Subject: Robotic laser welding cell for our hire fleet

We hire out welding equipment to small metal shops and want to add a robotic fiber laser welding cell: a six-axis arm with a welding head, a fixture table, and a cabinet for the laser and controls. We would take 120 a year. Each cell moves every few weeks, is set up in a hurry and runs two shifts among grinding dust and spatter.

The work is stainless frames up to 1,300 x 850 mm and 300 mm high, 250 kg with fixtures, loaded no higher than 800 mm above the floor. With its head upright, the beam must reach every point of their top. Clamps stand up to 75 mm above the seam; only the gas nozzle and its holder may dip between them. The arm must return to a taught point within 0.1 mm and swing 180° either way, to serve a second bench.

We also hire it out with other tools: 20 kg, centred 100 mm ahead of an ISO 9409-1-50-4-M6 flange. Our clamps fit 28 mm holes on 100 mm centres. Our fibers have QBH plugs, and our procedures are for 1 kW.

The cell stands on a bare floor without anchors. Arm and table must fit within 1.9 x 2.4 m, and the cabinet must pass an 800 mm door. Everything together may weigh 1,800 kg, and our crane takes 1,200 kg at once. Sites have 220 V single phase and 200 V three phase; the load is 12.6 kW.

Renters supply the enclosure, whose door has a two-channel switch. There must be no beam while it is open, and teaching inside stays at 250 mm/s, as ISO 10218 asks. An arm that overruns its swing must stop without harm to its main structure, on something our fitter can change on site. He must also be able to change any motor without lifting the arm off.

The maker should be an ordinary robot builder, with machining, welding, sheet-metal and assembly shops, and suppliers for castings, forgings, mouldings, extrusions, printing, gears, coatings and electronics.

**Design reasoning**

**Reach comes first**

The far corner of the largest frame sets the arm. I put the table's middle 1,120 mm ahead of axis 1 and 25 mm to the side, so that corner lies at √(675² + 1,545²) = 1,686 mm. A gantry would cover the frame too, but it stands round the work where people load, and it serves no second bench. An arm behind the table does both.

The beam's focus sits 190 and 86 mm off the flange's axis, 209 mm in all, and axis 6 can turn that offset outward. The wrist centre therefore has to reach 1,477 mm. With the head upright on a 300 mm frame it stands 344 mm above the shoulder. Links of 650 and 650 mm would give 150 + √(1,300² − 344²) = 1,404 mm, which is too short. Links of 770 and 805 mm give 1,687 mm. A pedestal puts the shoulder at 1,035 mm, close to the wrist's height over the bare table, where the reach is longest. Without it only some 40 mm would be left over a tall frame.

The clamps set the optics. A focusing lens of 175 mm leaves 91 mm under the air knife, or 87 mm under its screw heads. One of 150 mm would leave 62 mm, less than the 75 asked. The collimator is 75 mm long in focus and takes the QBH plug. A window in a drawer and a flat air jet guard the lens, since spatter will reach this head daily.

**What each joint holds**

I estimate 35 kg for the lower arm, 23 for the elbow, 13 for the forearm and 3 for the wrist. Stretched out with 20 kg centred 195 mm beyond the wrist centre, axis 2 holds 9.81 × (35 × 0.385 + 23 × 0.77 + 13 × 1.15 + 3 × 1.575 + 20 × 1.77) ≈ 850 N m. A 3 kW servo gives 9.55 N m; through a 145:1 cycloidal reducer, less a fifth, that is 1,100 N m. So I need no balancer.

Axis 3 needs about 270 N m and gets 410 from 1 kW through 164:1. Axes 4 and 5 need 20 × 9.81 × 0.195 = 38 N m; they get 75 and 47. Axis 6 gets 29 N m for turning inertia. Axis 1 carries no weight in torque; 3 kW through 126:1 gives it 930 N m to accelerate with.

Axes 1 to 3 use cycloidal reducers, whose own main bearings carry the arm. Axes 4 to 6 use strain wave units, which are lighter out at the end. I could hang the last two motors on the wrist, but then axes 2 and 3 would hold them 190 to 270 mm farther out. They lie in the forearm and drive by toothed belts, with a pair of mitre gears for axis 6.

Axes 1 and 4 have hollow reducers with a spur stage beside them, so the cables run through the middle. The stage's play can cost two fifths of the 0.1 mm allowed: 0.08 mm on the 96 mm radius of the wheel, divided by 36.75, is 0.04 mm at 1,725 mm.

**Past the end of the swing**

A fixed stop can't give a full circle. Half the turret's dog (18 mm) and half the stop (15 mm) cost about 12° at each end. So the dog pushes a slide in the base's roof, which moves 39 mm before its buffer meets the pocket's end, at about 182° either way. In an overrun a steel tube, 22 x 2, folds there. I estimate 33 kN over 34 mm, so 1.1 kJ, against 0.85 kJ in the stretched arm at full speed. A drive still pushing at its peak of 2,400 N m adds 2,400 × 34 / 171 = 477 J, too much for the tube. Two gibs come off and the fitter changes the tube. Axes 2 and 3 have polyurethane buffers.

**Standing on a bare floor**

Arm and table share one steel plate, 1,680 x 2,000 x 20 mm, on nine levelling feet. Separate stands would need re-teaching whenever one settled. The plate weighs 1.68 × 2.0 × 0.02 × 7,850 = 527 kg, and that weight, with the table's, replaces anchors. The short way to tip is sideways, over the outer feet at 700 mm. The peak of axis 2 is 3.3 kN m; with the arm upright it also pushes the shoulder sideways with an estimated 2.7 kN, 1.035 m above the floor, so 3.3 + 2.7 × 1.035 = 6.1 kN m. Plate and empty table hold 9.81 × (527 × 0.70 + 410 × 0.675) = 6.3 kN m, and pedestal and arm, some 370 kg at 0.55 m or more, add 2.0.

The pedestal is a welded box, 376 mm square with 12 mm walls, held by six M16 screws. A moment of 3.3 kN m leans it by about 1.6 × 10⁻⁵ rad, or 0.03 mm at the stretched wrist. The 20 mm bed under it bends more than that. It should bend equally at each return to a point, which the test has to show.

The table is a welded box of 20 mm S355 with four ribs. Its top is ground and its holes reamed after welding, because welding would pull both out of true. Across 1,350 mm between the legs, 250 kg in the middle bends its two sides by about 0.03 mm.

**Making 120 a year**

The base and turret are hollow and crowded with seats, so I have them sand cast in ductile iron and milled. The moving links are sand cast in A356-T6, with walls of about 8 mm and 2° of draft. The lower arm sees about 25 MPa in bending at the peak torque, so stiffness sets its section. Dies would hardly be used at this volume. Flat pieces are laser cut, round ones turned, and the gears hobbed and hardened. Curved covers and cable guides are printed in PA12, which needs no tools.

**Cables, laser and the renter's door**

The motor cables lie in a free loop in the base, roll round axis 3 in a bend of 47 mm radius, and coil in the forearm. Those of axes 3 to 6 come in two halves, with a plug in the lower arm. Fiber, water, gas and camera lead run outside in one sleeve, where they can be changed quickly.

The cabinet stacks the chiller under the 1 kW source, which keeps it 587 mm wide over the panel screws. It is rated at 7 kW and the robot controller at 5.6 kW.

A steel stay on the cabinet door's lower flange meets a pin in the floor and stops the door at 78°. Without it the door would swing to 187° and bear on the wall's edge, 15.5 mm from the pivots' axis. A push of 300 N on the handle, 466 mm out, would then load the 5 mm pivots with 300 × 466 / 15.5 = 9 kN, and the door could drop on someone's feet. At the stay's pin, 140 mm out, the same push makes 1 kN, or about 50 MPa of shear in the lower pivot. The price is a door that opens less than square.

A safety relay drops servo power, which sets the brakes, and the laser's contactor. A second relay alone closes the laser's interlock, and only with the enclosure shut and the key at WELD. At TEACH the beam stays locked out and the controller limits the arm to 250 mm/s.

**Assembly and service**

The turret takes the first reducer, the base is bolted on from below, and then the first two drives are finished. Then come the lower arm, the elbow with its two drives, and the forearm with its finished wrist. Motors 1, 2 and 3 lift out, the last two with their input gears; motors 5 and 6 come off on their plates. Motor 4 sits behind the gear case, which has to come off together with the forearm. The arm is propped before motor 2 or 3 comes out, since their brakes hold it. The brakes of motors 5 and 6 hold the wrist and the off-centre head in the same way, so the tool comes off before either motor does. The upper half of the harness needs the elbow unbolted.

**Check against the brief**

- Frame size and reach: met with the head upright, 210 mm to spare at the far top corner. Tilted steeply back toward the arm, the head doesn't reach the far corners.
- Clamp clearance: met, 87 mm. Loading height: met, 710 mm. Table load: met, 4 MPa in sides that yield at 345.
- 20 kg at 100 mm: met on every axis, by the sums above.
- Return within 0.1 mm: to be tested.
- Swing: met at the joint and for the cables inside, 180° either way. The outer sleeve needs a slack loop on the floor for it, which is to be tested at both ends. Overrun: open until a stronger tube or a limit switch that cuts the drive is in, and then to be tested, as the folding force is a hand sum. Axes 4 to 6 have only the controller's limits.
- Flange, table holes, QBH and 1 kW: met.
- Standing without anchors: holds by the sum above, 8.3 against 6.1 kN m, if the feet grip with a friction of 2.7 / 13.3 = 0.2; a stop from full speed is to be tested, with rubber pads if they slip.
- Bed: met, 1,683 mm wide and about 2,170 mm long with the robot's cables plugged in. Cabinet: met, about 610 of 800 mm with the monitor's cable.
- Mass: met at an estimated 1,600 of 1,800 kg. One lift: met at about 900 of 1,200 kg for bed, pedestal and arm, with table and controller lifted separately. The price is that the table only rests on the bed; a hard knock can shift it, and then the points need checking.
- Supply: met, 12.6 kW, but on two connections.
- No beam with the door open, and slow teaching: met in the circuit, to be tested.
- Motor change with the arm standing: met except at motor 4, where the forearm comes off; it needs a way out through the elbow.
- Quick set-up: not shown. It has to be timed, and the bed needs locating stops for the table, which is set down anew each time.
- Two shifts: the life of reducers, belts and cables is still to be worked out.
- Dust and spatter: to be tested. The covers' sealant isn't in the model yet, nor are the filters that the cabinet's vents need, and I claim no protection class.

design.py (build123d, millimetres) builds the pieces and their assembly, and ends with product, the parts list, where each made piece names the folder of its shop programs. Its other words: bodies: what moves as one, the first standing still; joins: how the copies of a body hold; joints: a tree, each at 0 in the pose drawn; stops: copies that meet at the end of a range; couples: gears, screws, belts and cables; followers: pushed along until they touch; cables: drawn only; order: each copy with the way it comes from, and how far; show: about six seconds of the product at work; pushed: stays until it is moved on; yearly: how many are made in a year; spec: the ratings, loads, sizes and flows of such a product; drives: what moves each axis; tools: tool points with their payload. Part 1 of 6:

FILE: design.py
"""Robotic fiber laser welding cell: six-axis arm, welding head, fixture table and laser cabinet."""

import math
from bisect import bisect
from collections import namedtuple
from functools import cache
from itertools import accumulate

from build123d import *


def circle_of(pcd, count, start=0):
    """Centres of a bolt circle."""
    turns = [math.radians(start + 360 * k / count) for k in range(count)]
    return [(pcd / 2 * math.cos(t), pcd / 2 * math.sin(t)) for t in turns]


def corners(wide, high):
    """Centres of a rectangular pattern of four."""
    return [(i * wide / 2, j * high / 2) for i in (-1, 1) for j in (-1, 1)]


# ---------------------------------------------------------------- shop standards
PITCH = {3: 0.5, 4: 0.7, 5: 0.8, 6: 1, 8: 1.25, 10: 1.5, 12: 1.75, 16: 2, 20: 2.5, 24: 3}
CLEAR = {3: 3.4, 4: 4.5, 5: 5.5, 6: 6.6, 8: 9, 10: 11, 12: 13.5, 16: 18}
SUNK = {3: 6.5, 4: 8, 5: 10, 6: 11, 10: 18, 12: 20}
HEAD = {3: 5.5, 4: 7, 5: 8.5, 6: 10, 8: 13, 10: 16, 12: 18, 16: 24}
STANDOFF_HOLE, CLINCH_HOLE = {3: 4.2, 4: 7.1}, 5.4
STOCK = 3  # machining stock on castings
DRAFT = 2  # of cast walls, from the parting
LEAD = 0.5  # lead-in chamfers
PLAY, WIDE_PLAY = 0.04, 0.08  # of a pilot in its seat, and of a large one
TIGHT = 0.04  # of a pressed tube
SNUG = 0.02  # of a large bearing's outer ring, and play of a keyed hub
K5 = 0.01  # of a shaft in its bearing, and of a small bearing's outer ring
GRIP = 0.03  # of a pressed dowel or wheel
CORD, SQUEEZED = 2, 1.5  # of an O-ring in the head
WASHER = {4: (12, 4.3, 2.5), 10: (18, 10.5, 1.6), 16: (28, 17, 2.5)}  # a shaft's end washer, and ISO 7092
SLIP = 0.02  # of a dowel in the piece that comes off
MARK_D, MARK_DEEP = 3, 2  # zero marks, a pair across each joint
SKIM = 0.5  # stock on faces that are ground flat after welding; the weldments are stress relieved and straightened first
RUN = 0.05  # between the parts of a bought unit
CENTRE = [(0, 0)]

# ---------------------------------------------------------------- axes and pose
MOUNT_Z = 570
SHOULDER_OUT, SHOULDER_UP, LOWER_ARM, FOREARM, FLANGE_OUT = 150, 465, 770, 805, 95
LEAN, DIP = 1.5, 25  # lower arm ahead of upright, forearm below level

# ---------------------------------------------------------------- plate, pedestal and table
PLATE_W, PLATE_D, PLATE_T, PLATE_CLIP, PLATE_Y, PLATE_TOP = 1680, 2000, 20, 25, -720, 130
PLATE_FEET = [(x, y) for x in (-700, 0, 700) for y in (-915, 0, 915)]
PLATE_EYES = corners(1560, 1820)
PEDESTAL_W, PEDESTAL_WALL, PEDESTAL_FOOT, PEDESTAL_TOP = 376, 12, (600, 520), 390
PEDESTAL_H = MOUNT_Z - PLATE_TOP - 2 * PLATE_T + SKIM
PEDESTAL_BOLTS = corners(520, 450) + [(0, -225), (0, 225)]
TABLE_W, TABLE_D, TABLE_H, TABLE_T, TABLE_AT = 1500, 1000, 200, 20, (25, -1120, 710)
GRID, GRID_HOLE, TOP_T = 100, 28, TABLE_T - SKIM  # system 28
RIB_T, RIB_H, RIB_X = 12, 120, (-450, -150, 150, 450)
LEGS, LEG_D, LEG_WALL, LEG_L, PLUG_L, PLUG_LIP, CORNER_PLATE = corners(1350, 850), 89, 4, 344, 24, 6, 130
STOP_L, STOP_W, STOP_T, BAR_L, STOP_AT, BAR_AT, SPARE_PIN_AT = 75, 50, 25, 225, (-600, -350), (-300, 150), (-600, -50)
SAMPLE, SAMPLE_AT, BRANCH_D, BRANCH_AT = (420, 395, 2), (-20, 38), 51, (14, 105)

# ---------------------------------------------------------------- servos and reducers
Servo = namedtuple("Servo", "frame flange stator brake cap_d cap pilot spigot pcd screw shaft reach key end cord")
BIG = Servo(130, 12, 117, 40, 78, 48, 110, 6, 145, 8, 22, 55, 6, 8, 2)  # axes 1 and 2
MID = Servo(86, 8, 108, 32, 60, 23, 80, 3, 100, 6, 16, 35, 5, 5, 1.5)  # axis 3
FLAT = Servo(80, 8, 52, 24, 56, 22, 70, 3, 90, 5, 14, 24, 5, 0, 1.5)  # axis 4
SMALL = Servo(60, 6, 50, 28, 44, 19, 50, 3, 70, 4, 10, 18, 0, 0, 0)  # axes 5 and 6
Cycloid = namedtuple("Cycloid", "pilot back flange_d flange nose_d nose out_d out gear_d case_bolts case_m sunk out_bolts out_m")
RV1 = Cycloid(199, 22, 250, 22, 199, 45, 170, 51, 96, circle_of(233, 14), 10, 0, [p for a in (70, 90, 110) for p in circle_of(130, 3, a)], 12)
RV2 = Cycloid(239, 30, 280, 25, 200, 58, 180, 70, 42, circle_of(260, 12, 15), 12, 12.5, circle_of(124, 6), 16)
RV3 = Cycloid(133, 20, 159, 16, 125, 34, 100, 42, 28, circle_of(146, 16), 6, 0, circle_of(72, 8), 10)
RATIO_1, RATIO_2, RATIO_3, RATIO_4, RATIO_5, RATIO_6 = 36.75, 145, 164, 50, 80, 50
MODULE_1, PINION_1, WHEEL_1, MODULE_4, PINION_4, WHEEL_4, BACKLASH = 2, 28, 96, 1.5, 32, 51, 0.04
MOTOR_1_OUT, MOTOR_4_OUT = MODULE_1 * (PINION_1 + WHEEL_1) / 2, MODULE_4 * (PINION_4 + WHEEL_4) / 2
FACE_1, FACE_4, HUB_1, HUB_4 = 20, 12, 14, 6.5
CENTRE_GEAR, CENTRE_KEY, HOLLOW_4, HOLLOW_KEY = 85, 10, 45, 6
TUBE_1, TUBE_4, SEAL_1 = (70, 62, 148), (32, 29, 68), (78, 70, 5)  # outside, bore, length
ROLL_PILOT, ROLL_SEAT, ROLL_RING, ROLL_OUT, ROLL_SPIGOT = 120, 8, 160, 20, 100
ROLL_CASE_BOLTS, ROLL_CASE_SPOT, ROLL_CASE_SUNK, ROLL_OUT_BOLTS = circle_of(104, 8, 22.5)[1:7], 16, 6, circle_of(146, 16)
# Axes 5 and 6: flat strain wave units of the CSD-25-2UH class, 85 x 37, sold without input shaft; lengths from the seat toward the output
WAVE_D, WAVE_BODY, WAVE_PILOT, WAVE_SPIGOT, WAVE_FRONT, WAVE_OUT_D, WAVE_OUT = 85, 23.5, 70, 3, 31.5, 58, 34
WAVE_CAM, WAVE_HUB, WAVE_CUP, WAVE_BEARING, WAVE_THREAD = (63, 6.5), 8, 14.5, 24, 12
WAVE_BOLTS, WAVE_OUT_BOLTS, WAVE_DOWELS = circle_of(79, 12, 15), circle_of(48, 8, 22.5), circle_of(48, 2, 90)
WAVE_KEY, WAVE_KEY_AT, WAVE_KEY_DEEP, WAVE_KEY_TOP = (3, 6), 3.5, 1.8, 6.4  # DIN 6885 A 3 x 3 x 6
BELT_PITCH, BELT_W, PULLEY_W, PULLEYS_5, PULLEYS_6 = 5, 9, 11, (18, 22), (18, 21)  # HTD 5M
MITRE_MODULE, MITRE_TEETH, MITRE_BACK, SHAFT_D, SHAFT_FLAT, SET_M, SHIM = 1.25, 20, 24, 10, 4.5, 4, 0.5

# ---------------------------------------------------------------- base and turret, heights above the mounting face
BASE_FOOT, BASE_FOOT_T, BASE_R, BASE_RIM, BASE_BACK = 380, 22, 145, 180, 240
BASE_BOLTS, BASE_DOWELS, DOWEL_D = corners(335, 335), [(-170, -130), (170, 130)], 12
BASE_ROOF, BASE_SEAT = 120, 141
BASE_HOLD, BASE_DRAINS, HOLD_D = corners(344, 200), [(-112, 0), (112, 0)], 9  # hold-down and drain holes
OUTLET_UP, OUTLET_R, OUTLET_WAY, BASE_CLIP_AT = 130, 146, [(0, -46)], (-36, 100)  # old grease leaves reducer 1 at the front
LIMIT_HOLES, LIMIT_UP = [a + b for a in range(190, 351, 20) for b in (-3, 3)], 150  # pairs of M8 for blocks that narrow the range of axis 1
DOG_R, DOG_W, DOG_UP = 184, 36, (192, 218)
# The turret's dog pushes a slide to either end of its pocket, 2 degrees past the range. In an overrun a steel tube then folds, at about 33 kN over 34 mm,
# and takes 1.1 kJ; the stretched arm brings 0.85 kJ with 20 kg at full speed. With its gibs off the slide lifts out, and the tube is changed
SLIDE_Y, SLIDE, SLIDE_PLAY, SLIDE_NOSE, SLIDE_TRAVEL = 171, (64, 34, 34), 0.4, (30, 22, 65), 39
CRUSH_TUBE, CRUSH_SEAT, CRUSH_PAD = (22, 18, 62), 8, 6
SLIDE_POCKET = (SLIDE[0] + 2 * (CRUSH_TUBE[2] - CRUSH_SEAT + CRUSH_PAD + SLIDE_TRAVEL), SLIDE[1])
GIB, GIB_OUT, GIB_SUNK, GIB_BOLTS = (280, 22, 10), 23, 6.2, [(x, 1.5) for x in (-110, -45, -15, 15, 45, 110)]  # two hold the slide down
SLIDE_BOLTS = [(x, side * (GIB_OUT + y)) for side in (-1, 1) for x, y in GIB_BOLTS]
PORT_UP, PORT_W, PORT_H, PORT_T, PORT_BOLTS, PORT_OPEN = 96, 256, 136, 4, corners(236, 116), 108
SOCKETS, SOCKET_BOLTS, SOCKET_HOLE = [(-32, 34), (-32, -34)], corners(130, 32), (113, 36)  # Han 24B bulkhead housings
BOARD_AT, BOARD, BOARD_T, BOARD_BOLTS, BOARD_GAP = 68, (64, 54), 1.6, corners(54, 44), 12
BOARD_PLUG, CELL_PEGS, PEG_HOLE = (-22, 8), [(23.25, -15), (-23.25, -3)], 2.65  # pegs of the AA holder
TURRET_R, TURRET_LOW, TURRET_SEAT, DECK = 142, 183, BASE_SEAT + RV1.out, 282
WHEEL_1_UP, BEARING_1_UP, BEARING_1 = 228, 250, (85, 110, 13)
EAR_R, EAR_FACE, EAR_SEAT, EAR_MOTOR = 147, -48, -22, 30
BRIDGE_Y, BRIDGE_UP, DUCT_X, DUCT_DEEP, DUCT_FLOOR, DUCT_CAP = -30, 290, -211, 21, 6, 12
DUCT, DUCT_MOUTH = ((0, 0, 86), (104, -146, 78)), (SHOULDER_OUT + BRIDGE_Y, BRIDGE_UP - SHOULDER_UP)  # from axis 2
DUCT_BOLTS, DUCT_HOLE, DUCT_EYE, BUFFER_AT, REAR_BUFFER_AT = corners(64, 20), 46, 60, (-135, -90, 278), (-156, BRIDGE_Y, 344)
DUCT_CAP_BOLTS = [(x + a, y + b) for (x, y, r), start in zip(DUCT, (36, 216)) for a, b in circle_of(2 * r - 10, 4, start)[:3]]
GREASE_PORTS, GREASE_UP, GREASE_2, GREASE_3 = [(-32, 82), (32, 82)], 276, circle_of(156, 2, 90), circle_of(110, 2, 22.5)
LEAD_OUT, LEAD_HOLE, LEAD_WALL = (0, 16), 56, (311, 323)  # passes a motor's plug beside the other leads
BRIDGE_BORE, BRIDGE_CLAMP, DUCT_RUN, DUCT_BEND = 36, 24, DUCT_X - 16.5, 30  # the clamp's seat and length, and the harness's way out of it
# x, y, d of the cables of servos 3 to 6 in their harness: four for power and brake, then four for the encoders; what grips them is bored smaller
STRANDS, HARNESS_D, HARNESS_GRIP = [(0, 0, 5.5), *((x, y, 5) for x, y in circle_of(11.6, 7))], 16.6, 16
LEADS = [(-7.5, 4, 12), (-5, -8, 6), (7.5, 4, 12), (5, -8, 6)]  # those of servos 1 and 2, where they leave the turret
RISERS = [(-6.5, 8.5, 12), (-13, 0, 6), (6.5, 8.5, 12), (13, 0, 6), *((x, y - 7.5, d) for x, y, d in STRANDS)]  # all twelve in axis 1

# ---------------------------------------------------------------- lower arm: x along it, y forward, z toward the turret's ear
ARM_MID, ARM_WALL, ARM_PAD, ARM_COVER_T = -156, 8, -204, 2.5
SHOULDER_R, SHOULDER_FACE, ELBOW_R, ELBOW_FACE = 117, -52, 110, -73
ARM_ROWS = [(x, y0, y1, -200, -112, n, ARM_MID) for x, y0, y1, n in [
    (0, -119, 119, 6), (4, -119, 119, 6), (90, -90, 116, 5.5), (180, -56, 112, 5), (340, -58, 98, 5),
    (520, -96, 64, 5), (640, -114, 66, 5), (720, -114, 103, 6), (LOWER_ARM - 4, -112, 112, 6), (LOWER_ARM, -112, 112, 6)]]
SHOULDER_SEAT, SHOULDER_WEB, ELBOW_WEB = EAR_SEAT - RV2.out, 22, 20
SHOULDER_WINDOW = 166  # behind the duct, cored so that its collar is as thick as the wall
TOP_COVER, HAND_HOLE, BOSS_D, BOSS_BORE = ((LOWER_ARM, 0, 84), (640, -24, 52)), 64, 124, 98  # two circles
# The harness rolls round axis 3 between a ring on the elbow and a trough in the arm: radius and height of its legs in each, and the angles of the trough
LOOP_R, LOOP_LEGS, TROUGH_ARC, LOOP_SLOT, LOOP_FLOOR = (91, 87), (-81.5, -176), (205, 408), (71, 103.5), -145
GUIDE_W, GUIDE_WALL, GUIDE_T, GUIDE_H, GUIDE_SUNK = 19, 1.5, 3, 35, 0.4
GUIDE_BOLTS, TROUGH_BOLTS = circle_of(2 * LOOP_R[0], 4, 45), [circle_of(134, 1, TROUGH_ARC[0] + angle)[0] for angle in (12, 101, 190)]
CLIPS_AT, CLIP_Z, CLIP_OUT, CLIP_UP = [(134, 16), (625, -4), (168, 16)], -140, 24, 26  # two grip the harness and the third its plug
LINE_PLUG = (30, 35)  # diameter and length of each half
ELBOW_LUG = (186.5, 121, -98)  # angle, radius and top of the lug between the buffers of axis 3
TOP_COVER_BOLTS = [(844, 0), (788, 72), (770, -74), (700, 42), (690, -70), (599, -31)]
LOW_COVER, LOW_COVER_BOLTS = (170, 28, 110, 84), [(170 + x, 28 + y) for x, y in corners(92, 66)]
TIES = [(262, 40), (540, -40), (826, 50)]
BUNDLE_D, TIE_UP, TIE_ALONG = 34, 32, 24

# ---------------------------------------------------------------- elbow and forearm: x along the forearm, y to the right, z up
ELBOW_SEAT, SEAT_WALL, ELBOW_WALL, RIM_Y, RIM_TILT, RIM_R, RIM_OPEN = -70, 18, 7, 116, 28, 130, 108
RIM_BOLTS, ELBOW_CAP_DEEP = circle_of(2 * 120, 6), 56
NOSE_X, GEAR_CASE_T = 144, 36
NOSE_ROWS = [(30, -62, 126, -112, 112, 2.2, 0), (90, -84, 140, -108, 108, 2.2, 0), (NOSE_X + 6, -98, 133, -98, 98, 2.1, 0)]
GEAR_CASE_BOLTS = [circle_of(174, 1, 52 + 32 * k)[0] for k in range(9)]
GEAR_CASE_DOWELS, GREASE_4, GEAR_CASE_SUNK = circle_of(174, 1, 100) + circle_of(174, 1, -100), [(90, 0)], 11
OUTLET_4 = (94.5, 228, 20)  # radius, angle and height of the grease outlet
ELBOW_BUFFER, ELBOW_BUFFER_UP = (128, -101), 20
MOTOR_PLATE_T, MOTOR_PLATE_SPIGOT, MOTOR_PLATE_BOLTS = 14, 88, circle_of(116, 4)
HARNESS_SLOT, HARNESS_CLAMP, HARNESS_LEAN, HARNESS_ASIDE = (22, 48), (6, 12), 35, 6  # passes the wrist's plugs; the harness crosses its clamp aslant
MAST_X, MAST_PAD, MAST_FOOT, MAST_BOLTS = -10, 130, (110, 64, 6), corners(90, 44)
MAST_D, MAST_L, HOLDER, HOLDER_T = 28, 164, (50, 90, 156), 3
ROOT_X, ROOT_D, ROOT_T, ROOT_NECK, FORE_HALF, FORE_WALL = NOSE_X + GEAR_CASE_T + ROLL_OUT, 162, 10, 134, 58, 8
FORE_ROWS = [(ROOT_X + 4, -64, 64, -63, 63, 2, 0), (300, -58, 58, -58, 58, 2, 0), (385, -56, 56, -55, 55, 2.3, 0),
             (455, -63, 63, -60, 60, 10, 0), (740, -63, 63, -60, 60, 10, 0), (FOREARM + 60, -63, 63, -60, 60, 10, 0)]
CROTCH_X, FORK_GAP, BOSS_GAP, BOSS_R, CHEEK_SEAT = 688, 49, 45, 50, 53
CAP_D, CAP_BOLTS, CAP_COVER_BOLT = 102, circle_of(94, 6, 30), [(47, 0)]  # of the caps in both cheeks
MOTOR_5_X, MOTOR_6_X, BELT_PLATE_T, BELT_Y = FOREARM - 187.5, FOREARM - 268.7, 4, 61  # belts of 475 and 635
BELT_PLATE, BELT_PLATE_BOLTS = (96, 72), corners(82, 56)
SIDE_COVER_X, SIDE_COVER_R, SIDE_COVER_H = 466, 56, 18
SIDE_COVER_BOLTS = [(x, z) for x in (478, 610, 745) for z in (-47, 47)] + [(FOREARM + x, z) for x, z in CAP_COVER_BOLT]
LID_X, LID, LID_UP, LID_BOLTS = 565, (210, 104), 61, corners(190, 86) + [(0, -43), (0, 43)]

# ---------------------------------------------------------------- wrist: x along axis 6, y along axis 5
WRIST_R, WRIST_WAIST, WRIST_COLLAR, WRIST_HALF, NOSE_D, WRIST_NOSE = 50, 42, 47, 44.5, 93, 68
BEND_SEAT, BEND_BOLTS, TWIST_SEAT, GEAR_ROOM, TWIST_FLOOR = 50, WAVE_OUT_BOLTS[1:7], 52, 30, 47
JOURNAL_Y, JOURNAL_D, JOURNAL_FLANGE, JOURNAL_ROOM, SUPPORT, PINION_BEARING = 30, 65, 9, 70, (35, 47, 7), (10, 22, 6)
CARTRIDGE_D, CARTRIDGE_FLANGE, CARTRIDGE_BOLTS, BEND_SEAL, TWIST_SEAL = 28, (44, 2.5), circle_of(36, 4, 45), (17, 10, 3), (22, 10, 6)
SUPPORT_Y, BEARING_SPAN, NOSE_RING_T, NOSE_RING_SUNK, OUT_SUNK = 40, 22.5, 10.5, 5, 5.2
FLANGE_D, FLANGE_RECESS, FLANGE_BOLTS, FLANGE_PIN = 63, 31.5, circle_of(50, 4, 45), [(25, 0)]  # ISO 9409-1-50-4-M6

# ---------------------------------------------------------------- welding head, from the middle of the tool flange, z up
SPACER_T, SPACER_PILOT, BRACKET_T, BRACKET_OUT = 14, 36, 10, -150
BLOCK, BLOCK_AT = (114, 72, 70), (-217, -86, -95)
FIBER_X, BEAM_X, BEAM_D, LENS_D = -28, 27, 30, 37  # from the block's middle
BLOCK_BOLTS, COLUMN_W, COLUMN_H, COLUMN_BOLTS, QBH_BOLTS = corners(56, 40), 54, 92, corners(42, 42), circle_of(44, 4)
PIN_D, PIN_IN, BLOCK_PINS, COLUMN_PINS, MIRROR_PIN = 4, 6, [(-28, 0), (28, 0)], [(-23, 10), (23, -10)], [(-17, 24)]  # dowels
FOCUS_H, FOCUS_BORE, EXIT_D, LENS_T, WINDOW, WINDOW_SEAL = 52, 20, 22, 6, (25, 2), 2.5
COLLIMATOR_F, FOCUS_F, FIBER_END, CROSS_BORE = 75, 175, 4, 28
DUMP_L, DUMP_TRAP, DUMP_DEEP, DUMP_POINT = 14, 22, 11.5, 118
LENS_UP, FOCUS_Z = COLUMN_H + FIBER_END - COLLIMATOR_F - LENS_T / 2, FOCUS_H - SQUEEZED - LENS_T / 2 - FOCUS_F
DRAWER, DRAWER_UP, DRAWER_FACE, DRAWER_GAP, DRAWER_LEAD, DRAWER_BOLTS = (32, 8, 44), 26, 4, 0.1, 1, [(-10, -9), (10, 9)]
NOZZLE_H, NOZZLE_BOLTS, KNIFE = 22, [(0, -18), (0, 18)], (92, 54, 14)
SLIT, PLENUM_X, PLENUM_W, JET_WAY = (24, 0.6), -16, 5, (26, 8)  # widths and heights of the cross jet's slit and of its way out
VIEW_D, VIEW_BORE, VIEW_H, MIRROR_PORT, MIRROR_W, MIRROR_BOLTS = 34, 24, 84, 40, 38, circle_of(52, 2, 90)
QBH_H, OPTIC_L, CAMERA, PORT_DEEP = 96, 55, (36, 36, 36), 52
C_MOUNT = (25.4, 0.794, 4)  # 1-32 UN between the camera and its lens: diameter, pitch, length
GAS_D, GAS_L, GAS_SEAT, GAS_TILT, GAS_OFF, GAS_HOLDER, GAS_PORT_UP = 8, 58, 12, 22, 24, (14, 46), 28  # the tube aims at the focus from GAS_OFF away
ARM_STUD, ARM_BALL, ARM_HUB = (8, 15), 18, (54, -93, 53)  # of the jointed arm, on the focus housing

# ---------------------------------------------------------------- laser cabinet, from the middle of the door's face
CAB_AT, CAB_W, CAB_D, CAB_LOW, CAB_TOP, SHEET, FLOOR_T = (-1322, -700), 544, 1190, 85, 1145, 2, 6
CAB_IN, CAB_FRONT, DOOR_LOW, DOOR_TOP, DOOR_DEEP, SKIN_T, BEND_R = CAB_W - 2 * SHEET, 22, CAB_LOW + FLOOR_T + 1, 995, 18, 1.5, 2
FASCIA_H, SLOPE_RUN, CONSOLE_TOP, LID_LAP = 78, 170, 120, 20
SLOPE_LOW = DOOR_TOP + 2 + FASCIA_H
SLOPE, SLOPE_L = math.degrees(math.atan2(CAB_TOP - SLOPE_LOW, SLOPE_RUN)), math.hypot(CAB_TOP - SLOPE_LOW, SLOPE_RUN)
SHELF_UP, PARTITION_Y, SHELF_L, SHELF_HOLES = 570, 170, 1010, [(-200, 440), (200, 440), (0, 440)]
PANEL_L, PANEL_H, PANEL_DEEP, PANEL_Y, PANEL_Z, PANEL_BOLTS = 1120, 928, 19.5, 620, 554, corners(1060, 890)
VENT, VENT_PITCH, GUARD_PITCH, VENT_AT = (20, 13), 25, 16, (250, -252)
CASTERS, CASTER_BOLTS = [(x, y) for x in (-205, 205) for y in (62, 1040)], corners(60, 44)
SWITCH_X, SWITCH_HOLE, SCREEN_X, SCREEN, SCREEN_BOLTS = (-170, -122, -74, -26, 24), 22.5, 163, (200, 146), corners(186, 132)
FANS, FAN_UP, FAN_BOLTS, GROMMET_HOLE = (-140, 0, 140), 720, corners(105, 105), 46
MAINS_IN, GLANDS, BUNDLE_OUT, MAINS_D, LINE_D = (-200, 900), [(40 * k - 140, 900) for k in range(8)], (200, 900), 16, 8
RAIL_UP, RAIL_BOLTS, WIRE_WAYS = 780, [(-243, 0), (243, 0)], [*((100 * k - 200, 910) for k in range(5)), (-80, 640)]
STUD_D, STUD_IN, FRAME_STUD, DOOR_STUD = 6, 11, (-208, 650), -200  # earth studs
LOCK_AT, LOCK_BOLTS, KEY_DOWN, PIVOT, PIVOT_D, TAB = (208, 585), [(0, -36), (0, 36)], 24, (-258, 10), 5, (24, 44, 4)
DOOR_OPEN, STAY_T, STAY_BOLTS, STAY_PIN, STAY_PIN_D = 78, 6, [(28, 2), (90, 2)], (138, 22), 8  # the door's stay and its pin in the floor, from the pivot
CHILLER, LASER, LASER_Y, EXHAUST, EXHAUST_SEAL = (440, 780, 400), (440, 640, 135), 560, (400, 344), (16, 12)
CHILLER_Y, EXHAUST_UP = CAB_D - SHEET - EXHAUST_SEAL[1] - CHILLER[1] / 2, CAB_LOW + FLOOR_T + CHILLER[2] / 2
MONITOR_AT, MONITOR_TURN, MONITOR_TILT, MONITOR, MONITOR_BOLTS = (140, 448), 60, 27, (200, 172, 14), circle_of(56, 2)
MONITOR_HUMP = (170, 110, 18)
CONTROLLER, CONTROLLER_AT, UNIT_FOOT = (500, 580, 270), (588, -140), 10
PLINTH, CASE_SEAMS, CASE_SCREWS, SIDE_VENTS = (24, 10), (-250, 20), [(y, z) for y in (45, 265) for z in (55, 150, 245)], [(14 * k + 20, 76) for k in (*range(-17, 0), *range(4, 16))]
PENDANT_KEYS, PENDANT_STOP, PENDANT_GRIP = [(-20, z) for z in (-36, -18, 0, 18)], (-60, 30), -130


# ================================================================ modelling features
WAYS = {"+X": (1, 0, 0), "-X": (-1, 0, 0), "+Y": (0, 1, 0), "-Y": (0, -1, 0), "+Z": (0, 0, 1), "-Z": (0, 0, -1)}
ON = (Align.CENTER, Align.CENTER, Align.MIN)


def at(way, x=0, y=0, z=0):
    """The work plane through a point that looks that way."""
    return Plane((x, y, z), x_dir=(0, 1, 0) if way[1] == "X" else (1, 0, 0), z_dir=WAYS[way])


def around(plane, radius, angle, z=0):
    """The work plane that looks outward from the side of a drum which stands on the plane."""
    out = plane.x_dir.rotate(Axis((0, 0, 0), plane.z_dir), angle)
    return Plane(plane.origin + plane.z_dir * z + out * radius, x_dir=plane.z_dir, z_dir=out)


def outline(points, plane=Plane.XY, radius=0):
    """A closed polygon, its corners rounded."""
    area = sum(a[0] * b[1] - a[1] * b[0] for a, b in zip(points, points[1:] + points[:1]))
    with BuildSketch(plane) as sketch:
        Polygon(*(points if area > 0 else points[::-1]), align=None)
        if radius:
            fillet(sketch.vertices(), radius)
    return sketch.sketch


def oblong(plane, wide, high, radius=0, spots=CENTRE):
    """A rectangle with round corners."""
    with BuildSketch(plane) as sketch:
        with Locations(*spots):
            RectangleRounded(wide, high, radius) if radius else Rectangle(wide, high)
    return sketch.sketch


def disc(plane, d, spots=CENTRE):
    with BuildSketch(plane) as sketch:
        with Locations(*spots):
            Circle(d / 2)
    return sketch.sketch


def teardrop(plane, first, second, grow=0):
    """Two circles (x, y, radius) and their common tangents."""
    a, b, ra, rb = Vector(first[:2]), Vector(second[:2]), first[2] + grow, second[2] + grow
    way = (b - a).normalized()
    left, right = (way.rotate(Axis.Z, s * math.degrees(math.acos((ra - rb) / (b - a).length))) for s in (1, -1))
    with BuildSketch(plane) as sketch:
        with BuildLine():
            ThreePointArc(a + left * ra, a - way * ra, a + right * ra)
            Line(a + right * ra, b + right * rb)
            ThreePointArc(b + right * rb, b + way * rb, b + left * rb)
            Line(b + left * rb, a + left * ra)
        make_face()
    return sketch.sketch


def broken(points, edge=LEAD):
    """A counter-clockwise (radius, z) contour with its square outside corners chamfered."""
    out = []
    for before, here, after in zip(points[-1:] + points, points, points[1:] + points[:1]):
        back, on = Vector(before) - Vector(here), Vector(after) - Vector(here)
        square = here[0] > 0 and abs(back.dot(on)) < 1e-6 and on.cross(back).Z > 0 and min(back.length, on.length) > 2.1 * edge
        out += [tuple(Vector(here) + v.normalized() * edge)[:2] for v in (back, on)] if square else [here]
    return out


def lathed(points, plane=Plane.XY, edge=LEAD, mode=Mode.ADD):
    """Revolves a counter-clockwise (radius, z) contour about the plane's normal."""
    half = Plane(plane.origin, x_dir=plane.x_dir, z_dir=-plane.y_dir)
    revolve(outline(broken(points, edge) if edge else points, half), Axis(plane.origin, plane.z_dir), mode=mode)


def mirrored(spots):
    """A pattern as seen from the other side of its sheet."""
    return [(s[0], -s[1], *s[2:]) for s in spots]


def shifted(spots, x, y):
    return [(a + x, b + y) for a, b in spots]


def drafted(sketch, far, height):
    """A boss between a sketch and its smaller copy, moved by height along its normal."""
    loft([sketch, far.moved(Location(sketch.face().normal_at() * height))], ruled=True)


def faced(sketch, height=12):
    """Cuts a seat: takes off what stands on the sketch."""
    extrude(sketch, height, mode=Mode.SUBTRACT)


def sunk(plane, spots, steps):
    """Round cuts into a face; steps is their (radius, depth) contour."""
    contour = [(0, 0), *steps, (0, steps[-1][1])]
    cutter = Solid.revolve(Face(Wire.make_polygon([(r, 0, -depth) for r, depth in contour])), 360, Axis.Z)
    add([cutter.moved(plane.location * Pos(*spot)) for spot in spots], mode=Mode.SUBTRACT)


def bored(plane, d, depth, spots=CENTRE, lead=0):
    """Flat-bottomed or through bores, with a lead-in chamfer."""
    sunk(plane, spots, ([(d / 2 + lead, 0)] if lead else []) + [(d / 2, lead), (d / 2, depth)])


def tapped(plane, spots, m, depth):
    """Blind threads; the tap drill goes three pitches further."""
    core = round(m - PITCH[m], 1) / 2
    sunk(plane, spots, [(m / 2, 0), (m / 2, depth), (core, depth), (core, depth + 3 * PITCH[m])])


def counterbored(plane, spots, m, head, depth):
    """Clearance holes with the heads let in."""
    sunk(plane, spots, [(SUNK[m] / 2, 0), (SUNK[m] / 2, head), (CLEAR[m] / 2, head), (CLEAR[m] / 2, depth)])


def marked(name):
    """Drills a piece's zero marks."""
    for plane in MARKS[name]:
        bored(plane.offset(1), MARK_D, MARK_DEEP + 1)


def plugged(plane, depth):
    """A grease way with an M10 thread in its mouth."""
    sunk(plane.offset(2), CENTRE, [(5, 0), (5, 12), (4.25, 12), (4.25, depth + 2)])


def servo_seat(plane, s, depth):
    """The seat of a servo's pilot, with a step that squeezes an O-ring by a fifth."""
    bored(plane, s.pilot + 2.6 * s.cord, 0.8 * s.cord)
    bored(plane.offset(-0.8 * s.cord), s.pilot + PLAY, depth - 0.8 * s.cord, lead=0.3)


def keyed(plane, d, key, length, mode=Mode.SUBTRACT):
    """A DIN 6885 key on a shaft of d, or its way in the hub, on the plane's +x side."""
    top = key_top(d, key) - (0.2 if mode == Mode.ADD else 0)
    extrude(oblong(plane, top - d / 2 + 2, key, spots=[((top + d / 2 - 2) / 2, 0)]), length, mode=mode)


def key_top(d, key):
    return d / 2 + (2.3 if key < 6 else 2.8)


def spur_teeth(module, teeth):
    """An involute gear of 20 degrees, with a tooth on +x."""
    pitch, angle = module * teeth / 2, math.radians(20)
    base, root, tip = pitch * math.cos(angle), pitch - 1.25 * module, pitch + module
    involute = lambda r: math.tan(a := math.acos(min(base / r, 1))) - a
    half = lambda r: (math.pi * module / 2 - BACKLASH) / 2 / pitch + involute(pitch) - involute(r)
    polar = lambda r, t: (r * math.cos(t), r * math.sin(t))
    low, edges = max(base, root), []
    for k in range(teeth):
        mid, following = 2 * math.pi * k / teeth, 2 * math.pi * (k + 1) / teeth
        rise, fall = ([polar(r, mid + s * half(r)) for r in (low, (low + tip) / 2, tip)[::-s]] for s in (-1, 1))
        floor = [fall[-1], polar(root, mid + half(root)), polar(root, following - half(root)), polar(low, following - half(low))]
        edges += [Edge.make_three_point_arc(*rise), Edge.make_line(rise[-1], fall[0]), Edge.make_three_point_arc(*fall)]
        edges += [Edge.make_line(a, b) for a, b in zip(floor, floor[1:]) if math.dist(a, b) > 1e-6]
    return Face(Wire(edges))


def folded(flat, thickness, flanges):
    """Adds a flat and its flanges: (x, y, outward way, width, outside height, angle) of each, bent up."""
    extrude(flat, thickness, dir=(0, 0, 1))
    for x, y, way, width, height, angle in flanges:
        out, centre = Vector(1, 0, 0).rotate(Axis.Z, way), Vector(0, BEND_R + thickness)
        outer, inner = (centre + Vector(0, -r).rotate(Axis.Z, angle) for r in (BEND_R + thickness, BEND_R))
        run = Vector(height - setback(thickness, angle), 0).rotate(Axis.Z, angle)
        with BuildSketch(Plane((x, y, 0), x_dir=out, z_dir=out.cross(Vector(0, 0, 1)))) as leg:
            with BuildLine():
                RadiusArc((0, 0), outer, -BEND_R - thickness)
                Polyline(outer, outer + run, inner + run, inner)
                RadiusArc(inner, (0, thickness), BEND_R)
                Line((0, thickness), (0, 0))
            make_face()
        extrude(leg.sketch, width / 2, both=True)


def setback(thickness, angle=90):
    return (BEND_R + thickness) * math.tan(math.radians(angle / 2))


def tray_flanges(wide, high, deep, thickness, ways=(0, 90, 180, 270)):
    """Flanges round a tray of that outside size, with open corners."""
    a, b = wide / 2 - setback(thickness), high / 2 - setback(thickness)
    edges = {0: (a, 0, 2 * b), 90: (0, b, 2 * a), 180: (-a, 0, 2 * b), 270: (0, -b, 2 * a)}
    return [(*edges[way][:2], way, edges[way][2] - 4 * thickness, deep, 90) for way in ways]


def tray_floor(wide, high, thickness):
    return oblong(Plane.XY, wide - 2 * setback(thickness), high - 2 * setback(thickness))


# ---------------------------------------------------------------- flowing bodies
def section(x, y0, y1, z0, z1, n, mid, slope, count=12):
    """The outline across x: n is 2 for an ellipse and 6 for nearly square; both halves lean in from mid by slope."""
    y, half, edges = (y0 + y1) / 2, (y1 - y0) / 2, []
    for high in (z1 - mid, z0 - mid):
        lean = min(slope * abs(high), 0.6 * half)
        turns = [k * math.pi / 400 for k in range(401)]
        rise = [abs(math.sin(t)) ** (2 / n) if 0 < k < 400 else 0 for k, t in enumerate(turns)]
        fine = [(x, y + (half - lean * r) * math.copysign(abs(math.cos(t)) ** (2 / n), math.cos(t)), mid + high * r) for t, r in zip(turns, rise)]
        run = [0, *accumulate(math.dist(a, b) for a, b in zip(fine, fine[1:]))]
        spots = [(bisect(run, s := run[-1] * k / count) - 1, s) for k in range(1, count)]
        inner = [Vector(fine[i]) + (Vector(fine[i + 1]) - Vector(fine[i])) * ((s - run[i]) / (run[i + 1] - run[i])) for i, s in spots]
        ways = [Vector(0, -lean, way * high).normalized() * (run[-1] / count) for way in (1, -1)]
        edges.append(Edge.make_spline([Vector(fine[0]), *inner, Vector(fine[-1])], ways, parameters=list(range(count + 1)), scale=False))
    return Wire(edges)


def barrel_end(row, depth):
    """Rows that close an end as a barrel about y."""
    x, y0, y1, z0, z1, n, mid = row
    return [(x - depth * (1 - math.sqrt(1 - f * f)), y0, y1, mid + (z0 - mid) * f, mid + (z1 - mid) * f, n, mid)
            for f in (1, 0.99, 0.97, 0.93, 0.87, 0.8, 0.7, 0.6, 0.5, 0.4, 0.3, 0.2, 0.12)]


def even(rows):
    """Rows at even steps, on curves that pass through the given ones without overshoot."""
    steps = [math.hypot(b[0] - a[0], max(abs(v - u) for u, v in zip(a[1:5], b[1:5]))) for a, b in zip(rows, rows[1:])]
    rates = [[(v - u) / h for u, v in zip(a, b)] for a, b, h in zip(rows, rows[1:], steps)]
    slopes = [rates[0], *([2 * p * q / (p + q) if p * q > 0 else 0 for p, q in zip(a, b)] for a, b in zip(rates, rates[1:])), rates[-1]]
    out, count = [], min(max(round(sum(steps) / 15), 6), 40)
    for i in range(count):
        s, k = i * sum(steps) / (count - 1), 0
        while k < len(steps) - 1 and s > steps[k]:
            s, k = s - steps[k], k + 1
        t, h = s / steps[k], steps[k]
        out.append([(1 + 2 * t) * (1 - t) ** 2 * a + t * (1 - t) ** 2 * h * p + t * t * (3 - 2 * t) * b + t * t * (t - 1) * h * q
                    for a, b, p, q in zip(rows[k], rows[k + 1], slopes[k], slopes[k + 1])])
    return out


def body(rows, wall=0, barrel=0, hubs=False):
    """A smooth solid through rows (x, y0, y1, z0, z1, n, parting), or the room inside its wall. It may end in a barrel of that radius, or round two hubs."""
    near = lambda k: (rows[max(k - 1, 0)], rows[min(k + 1, len(rows) - 1)])
    steep = lambda k, i: math.hypot(1, (near(k)[1][i] - near(k)[0][i]) / (near(k)[1][0] - near(k)[0][0]))
    rows = [(r[0], *(r[i] + wall * steep(k, i) * (1 if i % 2 else -1) for i in range(1, 5)), *r[5:]) for k, r in enumerate(rows)]
    rows = even(rows[:-1] + barrel_end(rows[-1], barrel) if barrel else rows)
    wires = [section(*r, math.tan(math.radians(DRAFT)) * min(max(steep(k, 1), steep(k, 2)), 4), 16 if hubs else 12) for k, r in enumerate(rows)]
    solid = Solid.make_loft(wires)
    for k, keep in ((0, Keep.BOTTOM), (-1, Keep.TOP)) * hubs:
        solid += Solid.revolve(Face(wires[k]).split(Plane.XZ, keep), 180, Axis((rows[k][0], 0, 0), (0, 0, 1)))
    return solid


def ridged(plane, size):
    """Drafts an end that stands across the parting z = 0, by cutting it to a ridge."""
    ridge = Plane(plane.origin, x_dir=(0, 0, 1), z_dir=Vector(0, 0, 1).cross(plane.z_dir))
    drop = 0.6 * slant(size)
    extrude(outline([(0, 0), (size, -drop), (size, 30), (-size, 30), (-size, -drop)], ridge), size, both=True, mode=Mode.SUBTRACT)


def slant(height):
    """What the draft takes off a wall of that height."""
    return abs(height) * math.tan(math.radians(DRAFT))


def wedge(x0, x1, y0, y1, half, plane=Plane.XY, radius=4, way=1):
    """A block that is widest on the parting plane and drafted toward both sides; with way = -1, narrowest."""
    layers = [oblong(plane.offset(z), x1 - x0 - 2 * way * slant(z), y1 - y0 - 2 * way * slant(z), radius - way * slant(z), [((x0 + x1) / 2, (y0 + y1) / 2)]) for z in (-half, 0, half)]
    return Solid.make_loft([layer.face().outer_wire() for layer in layers], ruled=True)


# ================================================================ arm: castings
# The marks stand in line with the lower arm upright, the forearm level and the wrist straight. They give each motor's turn; its absolute encoder gives the rest.
MARKS = {"Base": [at("-X", -145, 0, 172)],
         "Turret": [at("-X", -135, 0, 193), at("+Z", -38, -SHOULDER_OUT, SHOULDER_UP + 145.5)],
         "Lower arm": [at("+X", 115, 0, -60), at("+X", LOWER_ARM + 108, 0, -80)],
         "Elbow housing": [at("+Z", 0, -62, 111.5)],
         "Gear case": [at("+Z", 28, 0, 94.5)],
         "Forearm": [at("+Z", ROOT_X + 5, 0, ROOT_D / 2), at("+Z", FOREARM, 52, 58.5)],
         "Wrist body": [at("+Z", 0, 22, WRIST_R)],
         "Nose ring": [at("+X", NOSE_D / 2, 0, 7)],
         "Tool flange": [at("+X", FLANGE_D / 2, 0, 3)]}
BASE_OUTLET, GEAR_CASE_OUTLET = at("-Y", 0, -OUTLET_R, OUTLET_UP), around(at("+X"), *OUTLET_4)
LIMIT_SEATS = [around(Plane.XY, OUTLET_R, angle, LIMIT_UP) for angle in LIMIT_HOLES]


@cache
def base_skin():
    with BuildPart() as skin:
        low = at("+Z", z=-STOCK)
        drafted(oblong(low, BASE_FOOT, BASE_FOOT, 24), oblong(low, BASE_FOOT - 2, BASE_FOOT - 2, 23), BASE_FOOT_T + 2 * STOCK)
        lathed([(0, 0), (BASE_R + 4, 0), (BASE_R, BASE_RIM + STOCK), (0, BASE_RIM + STOCK)], edge=0)
        box = [(0, BASE_BACK / 2 + 4)]
        drafted(oblong(low, 304, BASE_BACK + 8, 16, box), oblong(low, 296, BASE_BACK, 12, box), BASE_RIM + 2 * STOCK)
        lathed([(0, BASE_SEAT + 7), (120, BASE_SEAT + 7), (130, BASE_SEAT + 13), (132, BASE_RIM + 20), (0, BASE_RIM + 20)], edge=0, mode=Mode.SUBTRACT)
        long, wide = (size - 2 * STOCK for size in SLIDE_POCKET)
        loft([oblong(at("+Z", 0, SLIDE_Y, z), long - less, wide - less, 8 - less / 2) for z, less in ((BASE_RIM - SLIDE[2] + STOCK, 3), (BASE_RIM + STOCK, 0))], ruled=True, mode=Mode.SUBTRACT)
    return skin.part


@cache
def base_prints():
    with BuildPart() as prints:
        lathed([(0, -45), (132, -45), (135, -STOCK), (134, 10), (0, 10)], edge=0)
        port = [(-110, -STOCK), (110, -STOCK), (106, PORT_UP + PORT_OPEN / 2), (-106, PORT_UP + PORT_OPEN / 2)]
        extrude(outline(port, at("-Y", y=BASE_BACK + 50), 6), 36)
        extrude(oblong(at("-Y", y=BASE_BACK + 20, z=PORT_UP), 212, PORT_OPEN, 12), 60)
    return prints.part


@cache
def base_room():
    with BuildPart() as room:
        lathed([(0, 0), (134.2, 0), (133, BASE_ROOF - 14), (122, BASE_ROOF - STOCK), (0, BASE_ROOF - STOCK)], edge=0)
        extrude(oblong(at("-Y", y=BASE_BACK - 12, z=62), 268, 92, 12), 180)
        extrude(oblong(at("-Y", y=BASE_BACK - 12, z=105), 266, 62, 12), 80)
        extrude(oblong(at("-Y", y=BASE_BACK - 12, z=121), 264, 94, 12), 23)
        add(base_prints())
    return room.part


def make_base():
    with BuildPart() as base:
        add(base_skin())
        add(base_room(), mode=Mode.SUBTRACT)
        faced(oblong(at("-Z"), 520, 520))
        faced(oblong(at("+Z", z=BASE_RIM), 520, 520))
        faced(disc(at("+Z", z=BASE_SEAT + 4), RV1.nose_d + 6))
        bored(at("+Z", z=BASE_SEAT + 4), RV1.out_d + WIDE_PLAY, 4, lead=LEAD)
        bored(at("+Z", z=BASE_SEAT), TUBE_1[0], 30, lead=LEAD)
        counterbored(at("-Z", z=BASE_ROOF - 4), mirrored(RV1.out_bolts), RV1.out_m, 4, 30)
        bored(at("+Z", z=BASE_RIM), HOLD_D, BASE_RIM, BASE_HOLD + BASE_DRAINS)
        faced(disc(at("+Z", z=BASE_FOOT_T), HEAD[16] + 2, BASE_BOLTS), 4)
        bored(at("+Z", z=BASE_FOOT_T), CLEAR[16], BASE_FOOT_T, BASE_BOLTS)
        bored(at("-Z"), DOWEL_D + SLIP, 16, mirrored(BASE_DOWELS), LEAD)
        port = at("+Y", y=BASE_BACK, z=PORT_UP)
        faced(oblong(port, PORT_W + 8, PORT_H + 8, 12))
        tapped(port, PORT_BOLTS, 5, 8.5)
        bored(at("+Z", z=BASE_SEAT), 8, BASE_SEAT - OUTLET_UP + 4.5, OUTLET_WAY)
        plugged(BASE_OUTLET, OUTLET_R + OUTLET_WAY[0][1])
        for seat in LIMIT_SEATS:
            tapped(seat, CENTRE, 8, 9)
        slide = at("+Z", 0, SLIDE_Y, BASE_RIM)
        extrude(oblong(slide, *SLIDE_POCKET, 6.2), -SLIDE[2], mode=Mode.SUBTRACT)
        tapped(slide, SLIDE_BOLTS, 6, 14)
        tapped(at("-Z", *BASE_CLIP_AT, BASE_ROOF - STOCK), CENTRE, 5, 9.5)
        marked("Base")
    return base.part


def ear_outline(x, less):
    return teardrop(at("+X", x), (-SHOULDER_OUT, SHOULDER_UP, EAR_R), (-82, 298, 62), -less)


BRIDGE = Plane((0, BRIDGE_Y, BRIDGE_UP), x_dir=(-1, 0, 0), z_dir=(0, 0, 1)).location
BRIDGE_ROWS = [(4, -57, 80, -58, 32, 3, 0), (110, -54, 58, -46, 29, 3, 0), (-DUCT_X + STOCK, -50, 52, -33, 26, 3.4, 0)]

@cache
def turret_ear():
    with BuildPart() as ear:
        loft([ear_outline(EAR_FACE, 2), ear_outline(0, 0), ear_outline(84, 3)], ruled=True)
        side = [(-60, 200), (78, 200), (76, 290), (66, 400), (48, 530), (32, 584), (0, 616), (-60, 616)]
        extrude(outline(side, at("-Y"), 20), 400, both=True, mode=Mode.INTERSECT)
        extrude(outline([(-70, -330), (90, -330), (90, -180), (39, -92), (34, 40), (-70, 40)], radius=12), 700, mode=Mode.INTERSECT)
    return ear.part


@cache
def turret_skin():
    with BuildPart() as skin:
        lathed([(0, TURRET_LOW - STOCK), (135, TURRET_LOW - STOCK), (135, 202), (TURRET_R, 207), (TURRET_R, 250), (134, 264),
                (116, 272), (68, 276), (56, 312), (44, 322), (0, 323)], edge=0)
        # Underside drafted from the parting.
        extrude(outline([(0, TURRET_LOW - STOCK - 0.1), (150, TURRET_LOW), (150, 170), (-150, 170), (-150, TURRET_LOW)], at("-Y")), 160, both=True, mode=Mode.SUBTRACT)
        deck = [(0, DECK - 7)]
        drafted(oblong(at("+X"), 148, 29, 5, deck), oblong(at("+X"), 140, 21, 4, deck), MOTOR_1_OUT + 70)
        lathed([(0, 212), (34, 214), (43, 224), (44, DECK - 10), (0, DECK - 10)], at("+Z", MOTOR_1_OUT), edge=0)
        rib = at("+X", 0, GREASE_PORTS[0][1], GREASE_UP - 9)
        for reach in (-46, 46):
            drafted(oblong(rib, 32, 20, 5), oblong(rib, 26, 17, 4), reach)
        add(turret_ear())
        add(body(BRIDGE_ROWS).moved(BRIDGE))
        pad = at("-X", -40, BUFFER_AT[1] + 16, BUFFER_AT[2])
        drafted(oblong(pad, 42, 42, 7), oblong(pad, 36, 36, 6), 118)
        crest = at("-X", 0, BRIDGE_Y, REAR_BUFFER_AT[2] - 16)
        drafted(oblong(crest, 28, 44, 5), oblong(crest, 20, 36, 4), 196)
        add(wedge(-DOG_R, -130, *DOG_UP, DOG_W / 2, at("+X"), 3))
        hub = at("+X", 0, -SHOULDER_OUT, SHOULDER_UP)
        lathed([(0, EAR_MOTOR + STOCK), (92, EAR_MOTOR + STOCK), (100, EAR_MOTOR + 11), (104, 90), (0, 90)], hub, edge=0, mode=Mode.SUBTRACT)
        lathed([(0, -52), (138, -52), (137, EAR_SEAT - STOCK), (0, EAR_SEAT - STOCK)], hub, edge=0, mode=Mode.SUBTRACT)
    return skin.part


@cache
def turret_prints():
    with BuildPart() as prints:
        lathed([(0, TURRET_LOW - 55), (96, TURRET_LOW - 50), (96, 200), (0, 200)], edge=0)
        mouth = at("-X", DUCT_X + 30, BRIDGE_Y, BRIDGE_UP)
        drafted(disc(mouth, BRIDGE_BORE - 4), disc(mouth, BRIDGE_BORE - 8), 75)
        lathed([(0, -80), (112, -80), (116, EAR_SEAT - STOCK), (114, 6), (0, 6)], at("+X", 0, -SHOULDER_OUT, SHOULDER_UP), edge=0)
    return prints.part


@cache
def turret_room():
    with BuildPart() as room:
        lathed([(0, 190), (96, 190), (96, 214), (104, 222), (120, 228), (126, 234), (126, 246), (120, BEARING_1_UP + 2), (51, BEARING_1_UP + 2), (50, 300), (40, 311), (0, 312)], edge=0)
        add(body([(10, -42, 50, -22, 22, 3, 0), (110, -44, 44, -26, 21, 3, 0), (190, -41, 40, -25, 19, 3.2, 0)]).moved(BRIDGE))
        extrude(oblong(at("+X", -38, -72, 290), 100, 52, 20), 62)
        add(turret_prints())
    return room.part


def make_turret():
    with BuildPart() as turret:
        add(turret_skin())
        add(turret_room(), mode=Mode.SUBTRACT)
        low, seat = at("-Z", z=TURRET_LOW), at("-Z", z=TURRET_SEAT)
        faced(disc(low, 2 * TURRET_R))
        bored(low, RV1.flange_d + 2, TURRET_SEAT - TURRET_LOW)
        bored(seat, RV1.pilot + WIDE_PLAY, RV1.back + 6, lead=1)
        tapped(seat, RV1.case_bolts, RV1.case_m, 21)
        bored(at("-Z", z=BEARING_1_UP), BEARING_1[1] - SNUG, BEARING_1[2])
        deck = at("+Z", MOTOR_1_OUT, 0, DECK)
        faced(oblong(deck, 160, 140, 10, [(13, 0)]), 40)
        servo_seat(deck, BIG, BIG.spigot + 1)
        bored(deck, 66, DECK - WHEEL_1_UP + 4)
        tapped(deck, circle_of(BIG.pcd, 4, 45), BIG.screw, 15)
        bored(at("+Z", z=GREASE_UP + 1), 10, 30, GREASE_PORTS)
        bored(at("+Z", z=330), LEAD_HOLE, 30, [LEAD_OUT])
        face, seat, motor = (at(way, x, -SHOULDER_OUT, SHOULDER_UP) for way, x in (("-X", EAR_FACE), ("-X", EAR_SEAT), ("+X", EAR_MOTOR)))
        bored(face, RV2.flange_d + 1, EAR_SEAT - EAR_FACE)
        bored(seat, RV2.pilot + WIDE_PLAY, RV2.back + 1, lead=1)
        tapped(seat, RV2.case_bolts, RV2.case_m, 21)
        faced(disc(motor, 180), 4)
        servo_seat(motor, BIG, 24)
        bored(motor, 10, 24, GREASE_2)
        tapped(motor, circle_of(BIG.pcd, 4, 45), BIG.screw, 15)
        mouth = at("-X", DUCT_X, BRIDGE_Y, BRIDGE_UP)
        faced(oblong(mouth, 150, 90))
        bored(mouth, BRIDGE_BORE, BRIDGE_CLAMP + 1, lead=1)
        tapped(mouth, DUCT_BOLTS, 6, 10)
        faced(oblong(at("-Y", *BUFFER_AT), 50, 44), 7)
        tapped(at("-Y", *BUFFER_AT), CENTRE, 6, 9)
        faced(oblong(at("+Z", *REAR_BUFFER_AT), 40, 44), 7)
        tapped(at("+Z", *REAR_BUFFER_AT), CENTRE, 6, 9)
        marked("Turret")
    return turret.part


ELBOW_HUB_SEAT = ELBOW_SEAT - RV3.out
TROUGH_SEAT = ELBOW_HUB_SEAT + 3
# A pocket in the middle of each seat takes the heads of the screws that hold the casting down
HUB_POCKETS, HUB_POCKET_DEEP = [(0, SHOULDER_SEAT, 90), (LOWER_ARM, ELBOW_HUB_SEAT, 46)], 5
ARM_HOLD = [(seat, shifted(circle_of(d - 20, 4, 45), x, 0)) for x, seat, d in HUB_POCKETS]


@cache
def lower_arm_skin():
    with BuildPart() as skin:
        add(body(ARM_ROWS, hubs=True))
        for x, r, face, floor, room in ((0, SHOULDER_R, SHOULDER_FACE, SHOULDER_SEAT + 6, 103), (LOWER_ARM, ELBOW_R, ELBOW_FACE, ELBOW_HUB_SEAT + 6, 101)):
            lathed([(0, -150), (r - 8, -150), (r - 8, ARM_MID + 12), (r, -134), (r - 2, face + STOCK), (room + 1, face + STOCK), (room - 0.5, floor + 4), (room - 5, floor), (0, floor)],
                   at("+Z", x), edge=0)
        lug = at("+Z", 157, 20, -124)  # stop lug above the shoulder hub
        drafted(oblong(lug, 100, 56, 10), oblong(lug, 54, 44, 8, [(-20, 0)]), 50)
        lug = around(at("+Z", LOWER_ARM), ELBOW_LUG[1], ELBOW_LUG[0], -118)
        lug = Plane(lug.origin, x_dir=lug.z_dir, z_dir=(0, 0, 1))
        drafted(oblong(lug, 34, 31, 4), oblong(lug, 32, 29, 3), ELBOW_LUG[2] + 118)
        pad, high = at("-Z", z=-180), -180 - ARM_PAD + STOCK
        drafted(disc(pad, 184), disc(pad, 178), high)
        drafted(teardrop(pad, *mirrored(TOP_COVER), 5), teardrop(pad, *mirrored(TOP_COVER), 2), high)
        x, y, long, wide = LOW_COVER
        drafted(oblong(pad, long + 10, wide + 10, 18, [(x, -y)]), oblong(pad, long + 4, wide + 4, 15, [(x, -y)]), high - 0.5)
        for x, y in TIES[:2]:
            drafted(disc(pad, 40, [(x, -y)]), disc(pad, 32, [(x, -y)]), high - 1)
    return skin.part


@cache
def lower_arm_prints():
    with BuildPart() as prints:
        inner, high = at("-Z", z=-172), 70
        drafted(disc(inner, SHOULDER_WINDOW), disc(inner, SHOULDER_WINDOW - 6), high)
        for d, spot in ((BOSS_BORE, TOP_COVER[0][:2]), (HAND_HOLE, TOP_COVER[1][:2])):
            drafted(disc(inner, d, mirrored([spot])), disc(inner, d - 4, mirrored([spot])), high)
        x, y, long, wide = LOW_COVER
        drafted(oblong(inner, long - 16, wide - 16, 22, [(x, -y)]), oblong(inner, long - 22, wide - 22, 19, [(x, -y)]), high)
    return prints.part


@cache
def lower_arm_room():
    with BuildPart() as room:
        add(body(ARM_ROWS, ARM_WALL, hubs=True))
        web = ELBOW_HUB_SEAT - ELBOW_WEB - STOCK
        lathed([(0, ARM_PAD), (BOSS_D / 2, ARM_PAD), (BOSS_D / 2, -110), (0, -110)], at("+Z", LOWER_ARM), edge=0, mode=Mode.SUBTRACT)  # the boss that carries reducer 3
        lathed([(0, -172), (BOSS_BORE / 2, -172), (BOSS_BORE / 2, web), (0, web)], at("+Z", LOWER_ARM), edge=0)
        for x, y in CLIPS_AT:
            lathed([(0, 0), (8, 0), (11, 24), (0, 24)], at("+Z", x, y, CLIP_Z), edge=0, mode=Mode.SUBTRACT)
        add(lower_arm_prints())
    return room.part


def make_lower_arm():
    with BuildPart() as arm:
        add(lower_arm_skin())
        add(lower_arm_room(), mode=Mode.SUBTRACT)
        inner, outer = LOOP_SLOT
        for x, r, face, seat, web, unit, land in ((0, SHOULDER_R, SHOULDER_FACE, SHOULDER_SEAT, SHOULDER_WEB, RV2, RV2.out_d + 14),
                                                  (LOWER_ARM, ELBOW_R, ELBOW_FACE, ELBOW_HUB_SEAT, ELBOW_WEB, RV3, 2 * outer)):
            faced(disc(at("+Z", x, 0, face), 2 * r + 4))
            faced(disc(at("+Z", x, 0, seat + 3), land), face - seat)
            bored(at("+Z", x, 0, seat + 3), unit.out_d + WIDE_PLAY, 3, lead=LEAD)
            faced(disc(at("-Z", x, 0, seat - web), WASHER[unit.out_m][0] + 1.5, unit.out_bolts), 14)
            bored(at("+Z", x, 0, seat), CLEAR[unit.out_m], web, unit.out_bolts)
        for (x, seat, d), (_, spots) in zip(HUB_POCKETS, ARM_HOLD):
            bored(at("+Z", x, 0, seat), d, HUB_POCKET_DEEP)
            bored(at("+Z", z=seat), CLEAR[6], SHOULDER_WEB + 8, spots)
        with BuildSketch(at("+Z", LOWER_ARM, 0, LOOP_FLOOR)) as slot:
            SlotArc(Edge.make_circle((inner + outer) / 2, start_angle=TROUGH_ARC[0], end_angle=TROUGH_ARC[1]), outer - inner)
        extrude(slot.sketch, TROUGH_SEAT - LOOP_FLOOR, dir=(0, 0, 1), mode=Mode.SUBTRACT)
        tapped(at("+Z", LOWER_ARM, 0, TROUGH_SEAT), TROUGH_BOLTS, 4, 6.5)
        tapped(at("-Z", z=CLIP_Z), mirrored(CLIPS_AT), 5, 9.5)
        marked("Lower arm")
        pad = at("-Z", z=ARM_PAD)
        faced(oblong(pad, 1100, 300, spots=[(380, 0)]))
        tapped(pad, mirrored(TOP_COVER_BOLTS + LOW_COVER_BOLTS), 4, 7)
        tapped(pad, mirrored(TIES), 5, 7.5)
    return arm.part


RIM = Plane((0, RIM_Y, 0), x_dir=Vector(1, 0, 0).rotate(Axis.Z, RIM_TILT), z_dir=Vector(0, 1, 0).rotate(Axis.Z, RIM_TILT))


@cache
def elbow_skin():
    with BuildPart() as skin:
        loft([disc(at("+Y", y=ELBOW_SEAT - STOCK - 2), 2 * ELBOW_R), disc(at("+Y", y=8), 240), disc(RIM.offset(STOCK + 2), 2 * RIM_R)])
        ridged(at("-Y", y=ELBOW_SEAT - STOCK - 1), 140)
        ridged(RIM.offset(STOCK + 1), 140)
        add(body(NOSE_ROWS))
        ridged(at("+X", NOSE_X + STOCK + 1), 140)
        add(wedge(ELBOW_BUFFER[0] - 12, ELBOW_BUFFER[0] + 12, ELBOW_BUFFER[1] - 8.5, -70, ELBOW_BUFFER_UP))
        pad = at("+Z", MAST_X, 0, 70)
        drafted(oblong(pad, MAST_FOOT[0] + 26, MAST_FOOT[1] + 22, 16), oblong(pad, MAST_FOOT[0] + 4, MAST_FOOT[1] + 4, 10), MAST_PAD + STOCK - 70)
    return skin.part


@cache
def elbow_prints():
    with BuildPart() as prints:
        lathed([(0, -30), (RIM_OPEN, -30), (RIM_OPEN, 45), (0, 49)], RIM, edge=0)
        lathed([(0, -40), (RV3.pilot / 2 - STOCK, -40), (RV3.pilot / 2 - STOCK, 45), (0, 47)], at("-Y", y=ELBOW_SEAT), edge=0)
        add(body([(x, -62, 116, -62, 62, 3, 0) for x in (NOSE_X - 22, NOSE_X + 20, NOSE_X + 50)]))
    return prints.part


@cache
def elbow_room():
    with BuildPart() as room:
        loft([disc(at("+Y", y=ELBOW_SEAT + SEAT_WALL), 2 * (ELBOW_R + 2 - ELBOW_WALL)), disc(at("+Y", y=12), 240 - 2 * ELBOW_WALL), disc(RIM.offset(-14), 2 * (RIM_R - 5 - ELBOW_WALL), [(-4, 0)])])
        add(body([(20, -44, 108, -92, 92, 2.2, 0), (90, -50, 128, -96, 96, 2.3, 0), (NOSE_X - 16, -54, 126, -88, 88, 2.4, 0)]))
        add(elbow_prints())
    return room.part


def make_elbow_housing():
    with BuildPart() as housing:
        add(elbow_skin())
        add(elbow_room(), mode=Mode.SUBTRACT)
        seat = at("-Y", y=ELBOW_SEAT)
        faced(disc(seat, 2 * ELBOW_R + 6), 40)
        bored(seat, RV3.pilot + PLAY, 24, lead=1)
        bored(seat, RV3.case_m, 20, RV3.case_bolts)
        extrude(oblong(seat, *HARNESS_SLOT, 10.5, [(-LOOP_R[0], 0)]), -22, mode=Mode.SUBTRACT)
        tapped(seat, GUIDE_BOLTS, 3, 8.5)
        faced(disc(RIM, 2 * RIM_R + 10))
        tapped(RIM, RIM_BOLTS, 5, 9.5)
        nose = at("+X", NOSE_X)
        faced(oblong(nose, 300, 220))
        tapped(nose, GEAR_CASE_BOLTS, 5, 11.5)
        bored(nose, 6 - GRIP, 10, GEAR_CASE_DOWELS, LEAD)
        pad = at("+Z", MAST_X, 0, MAST_PAD)
        faced(oblong(pad, MAST_FOOT[0] + 12, MAST_FOOT[1] + 12), 4)
        tapped(pad, MAST_BOLTS, 6, 10)
        for way in ("+Z", "-Z"):
            tapped(at(way, *ELBOW_BUFFER, WAYS[way][2] * ELBOW_BUFFER_UP), CENTRE, 5, 8)
        marked("Elbow housing")
    return housing.part
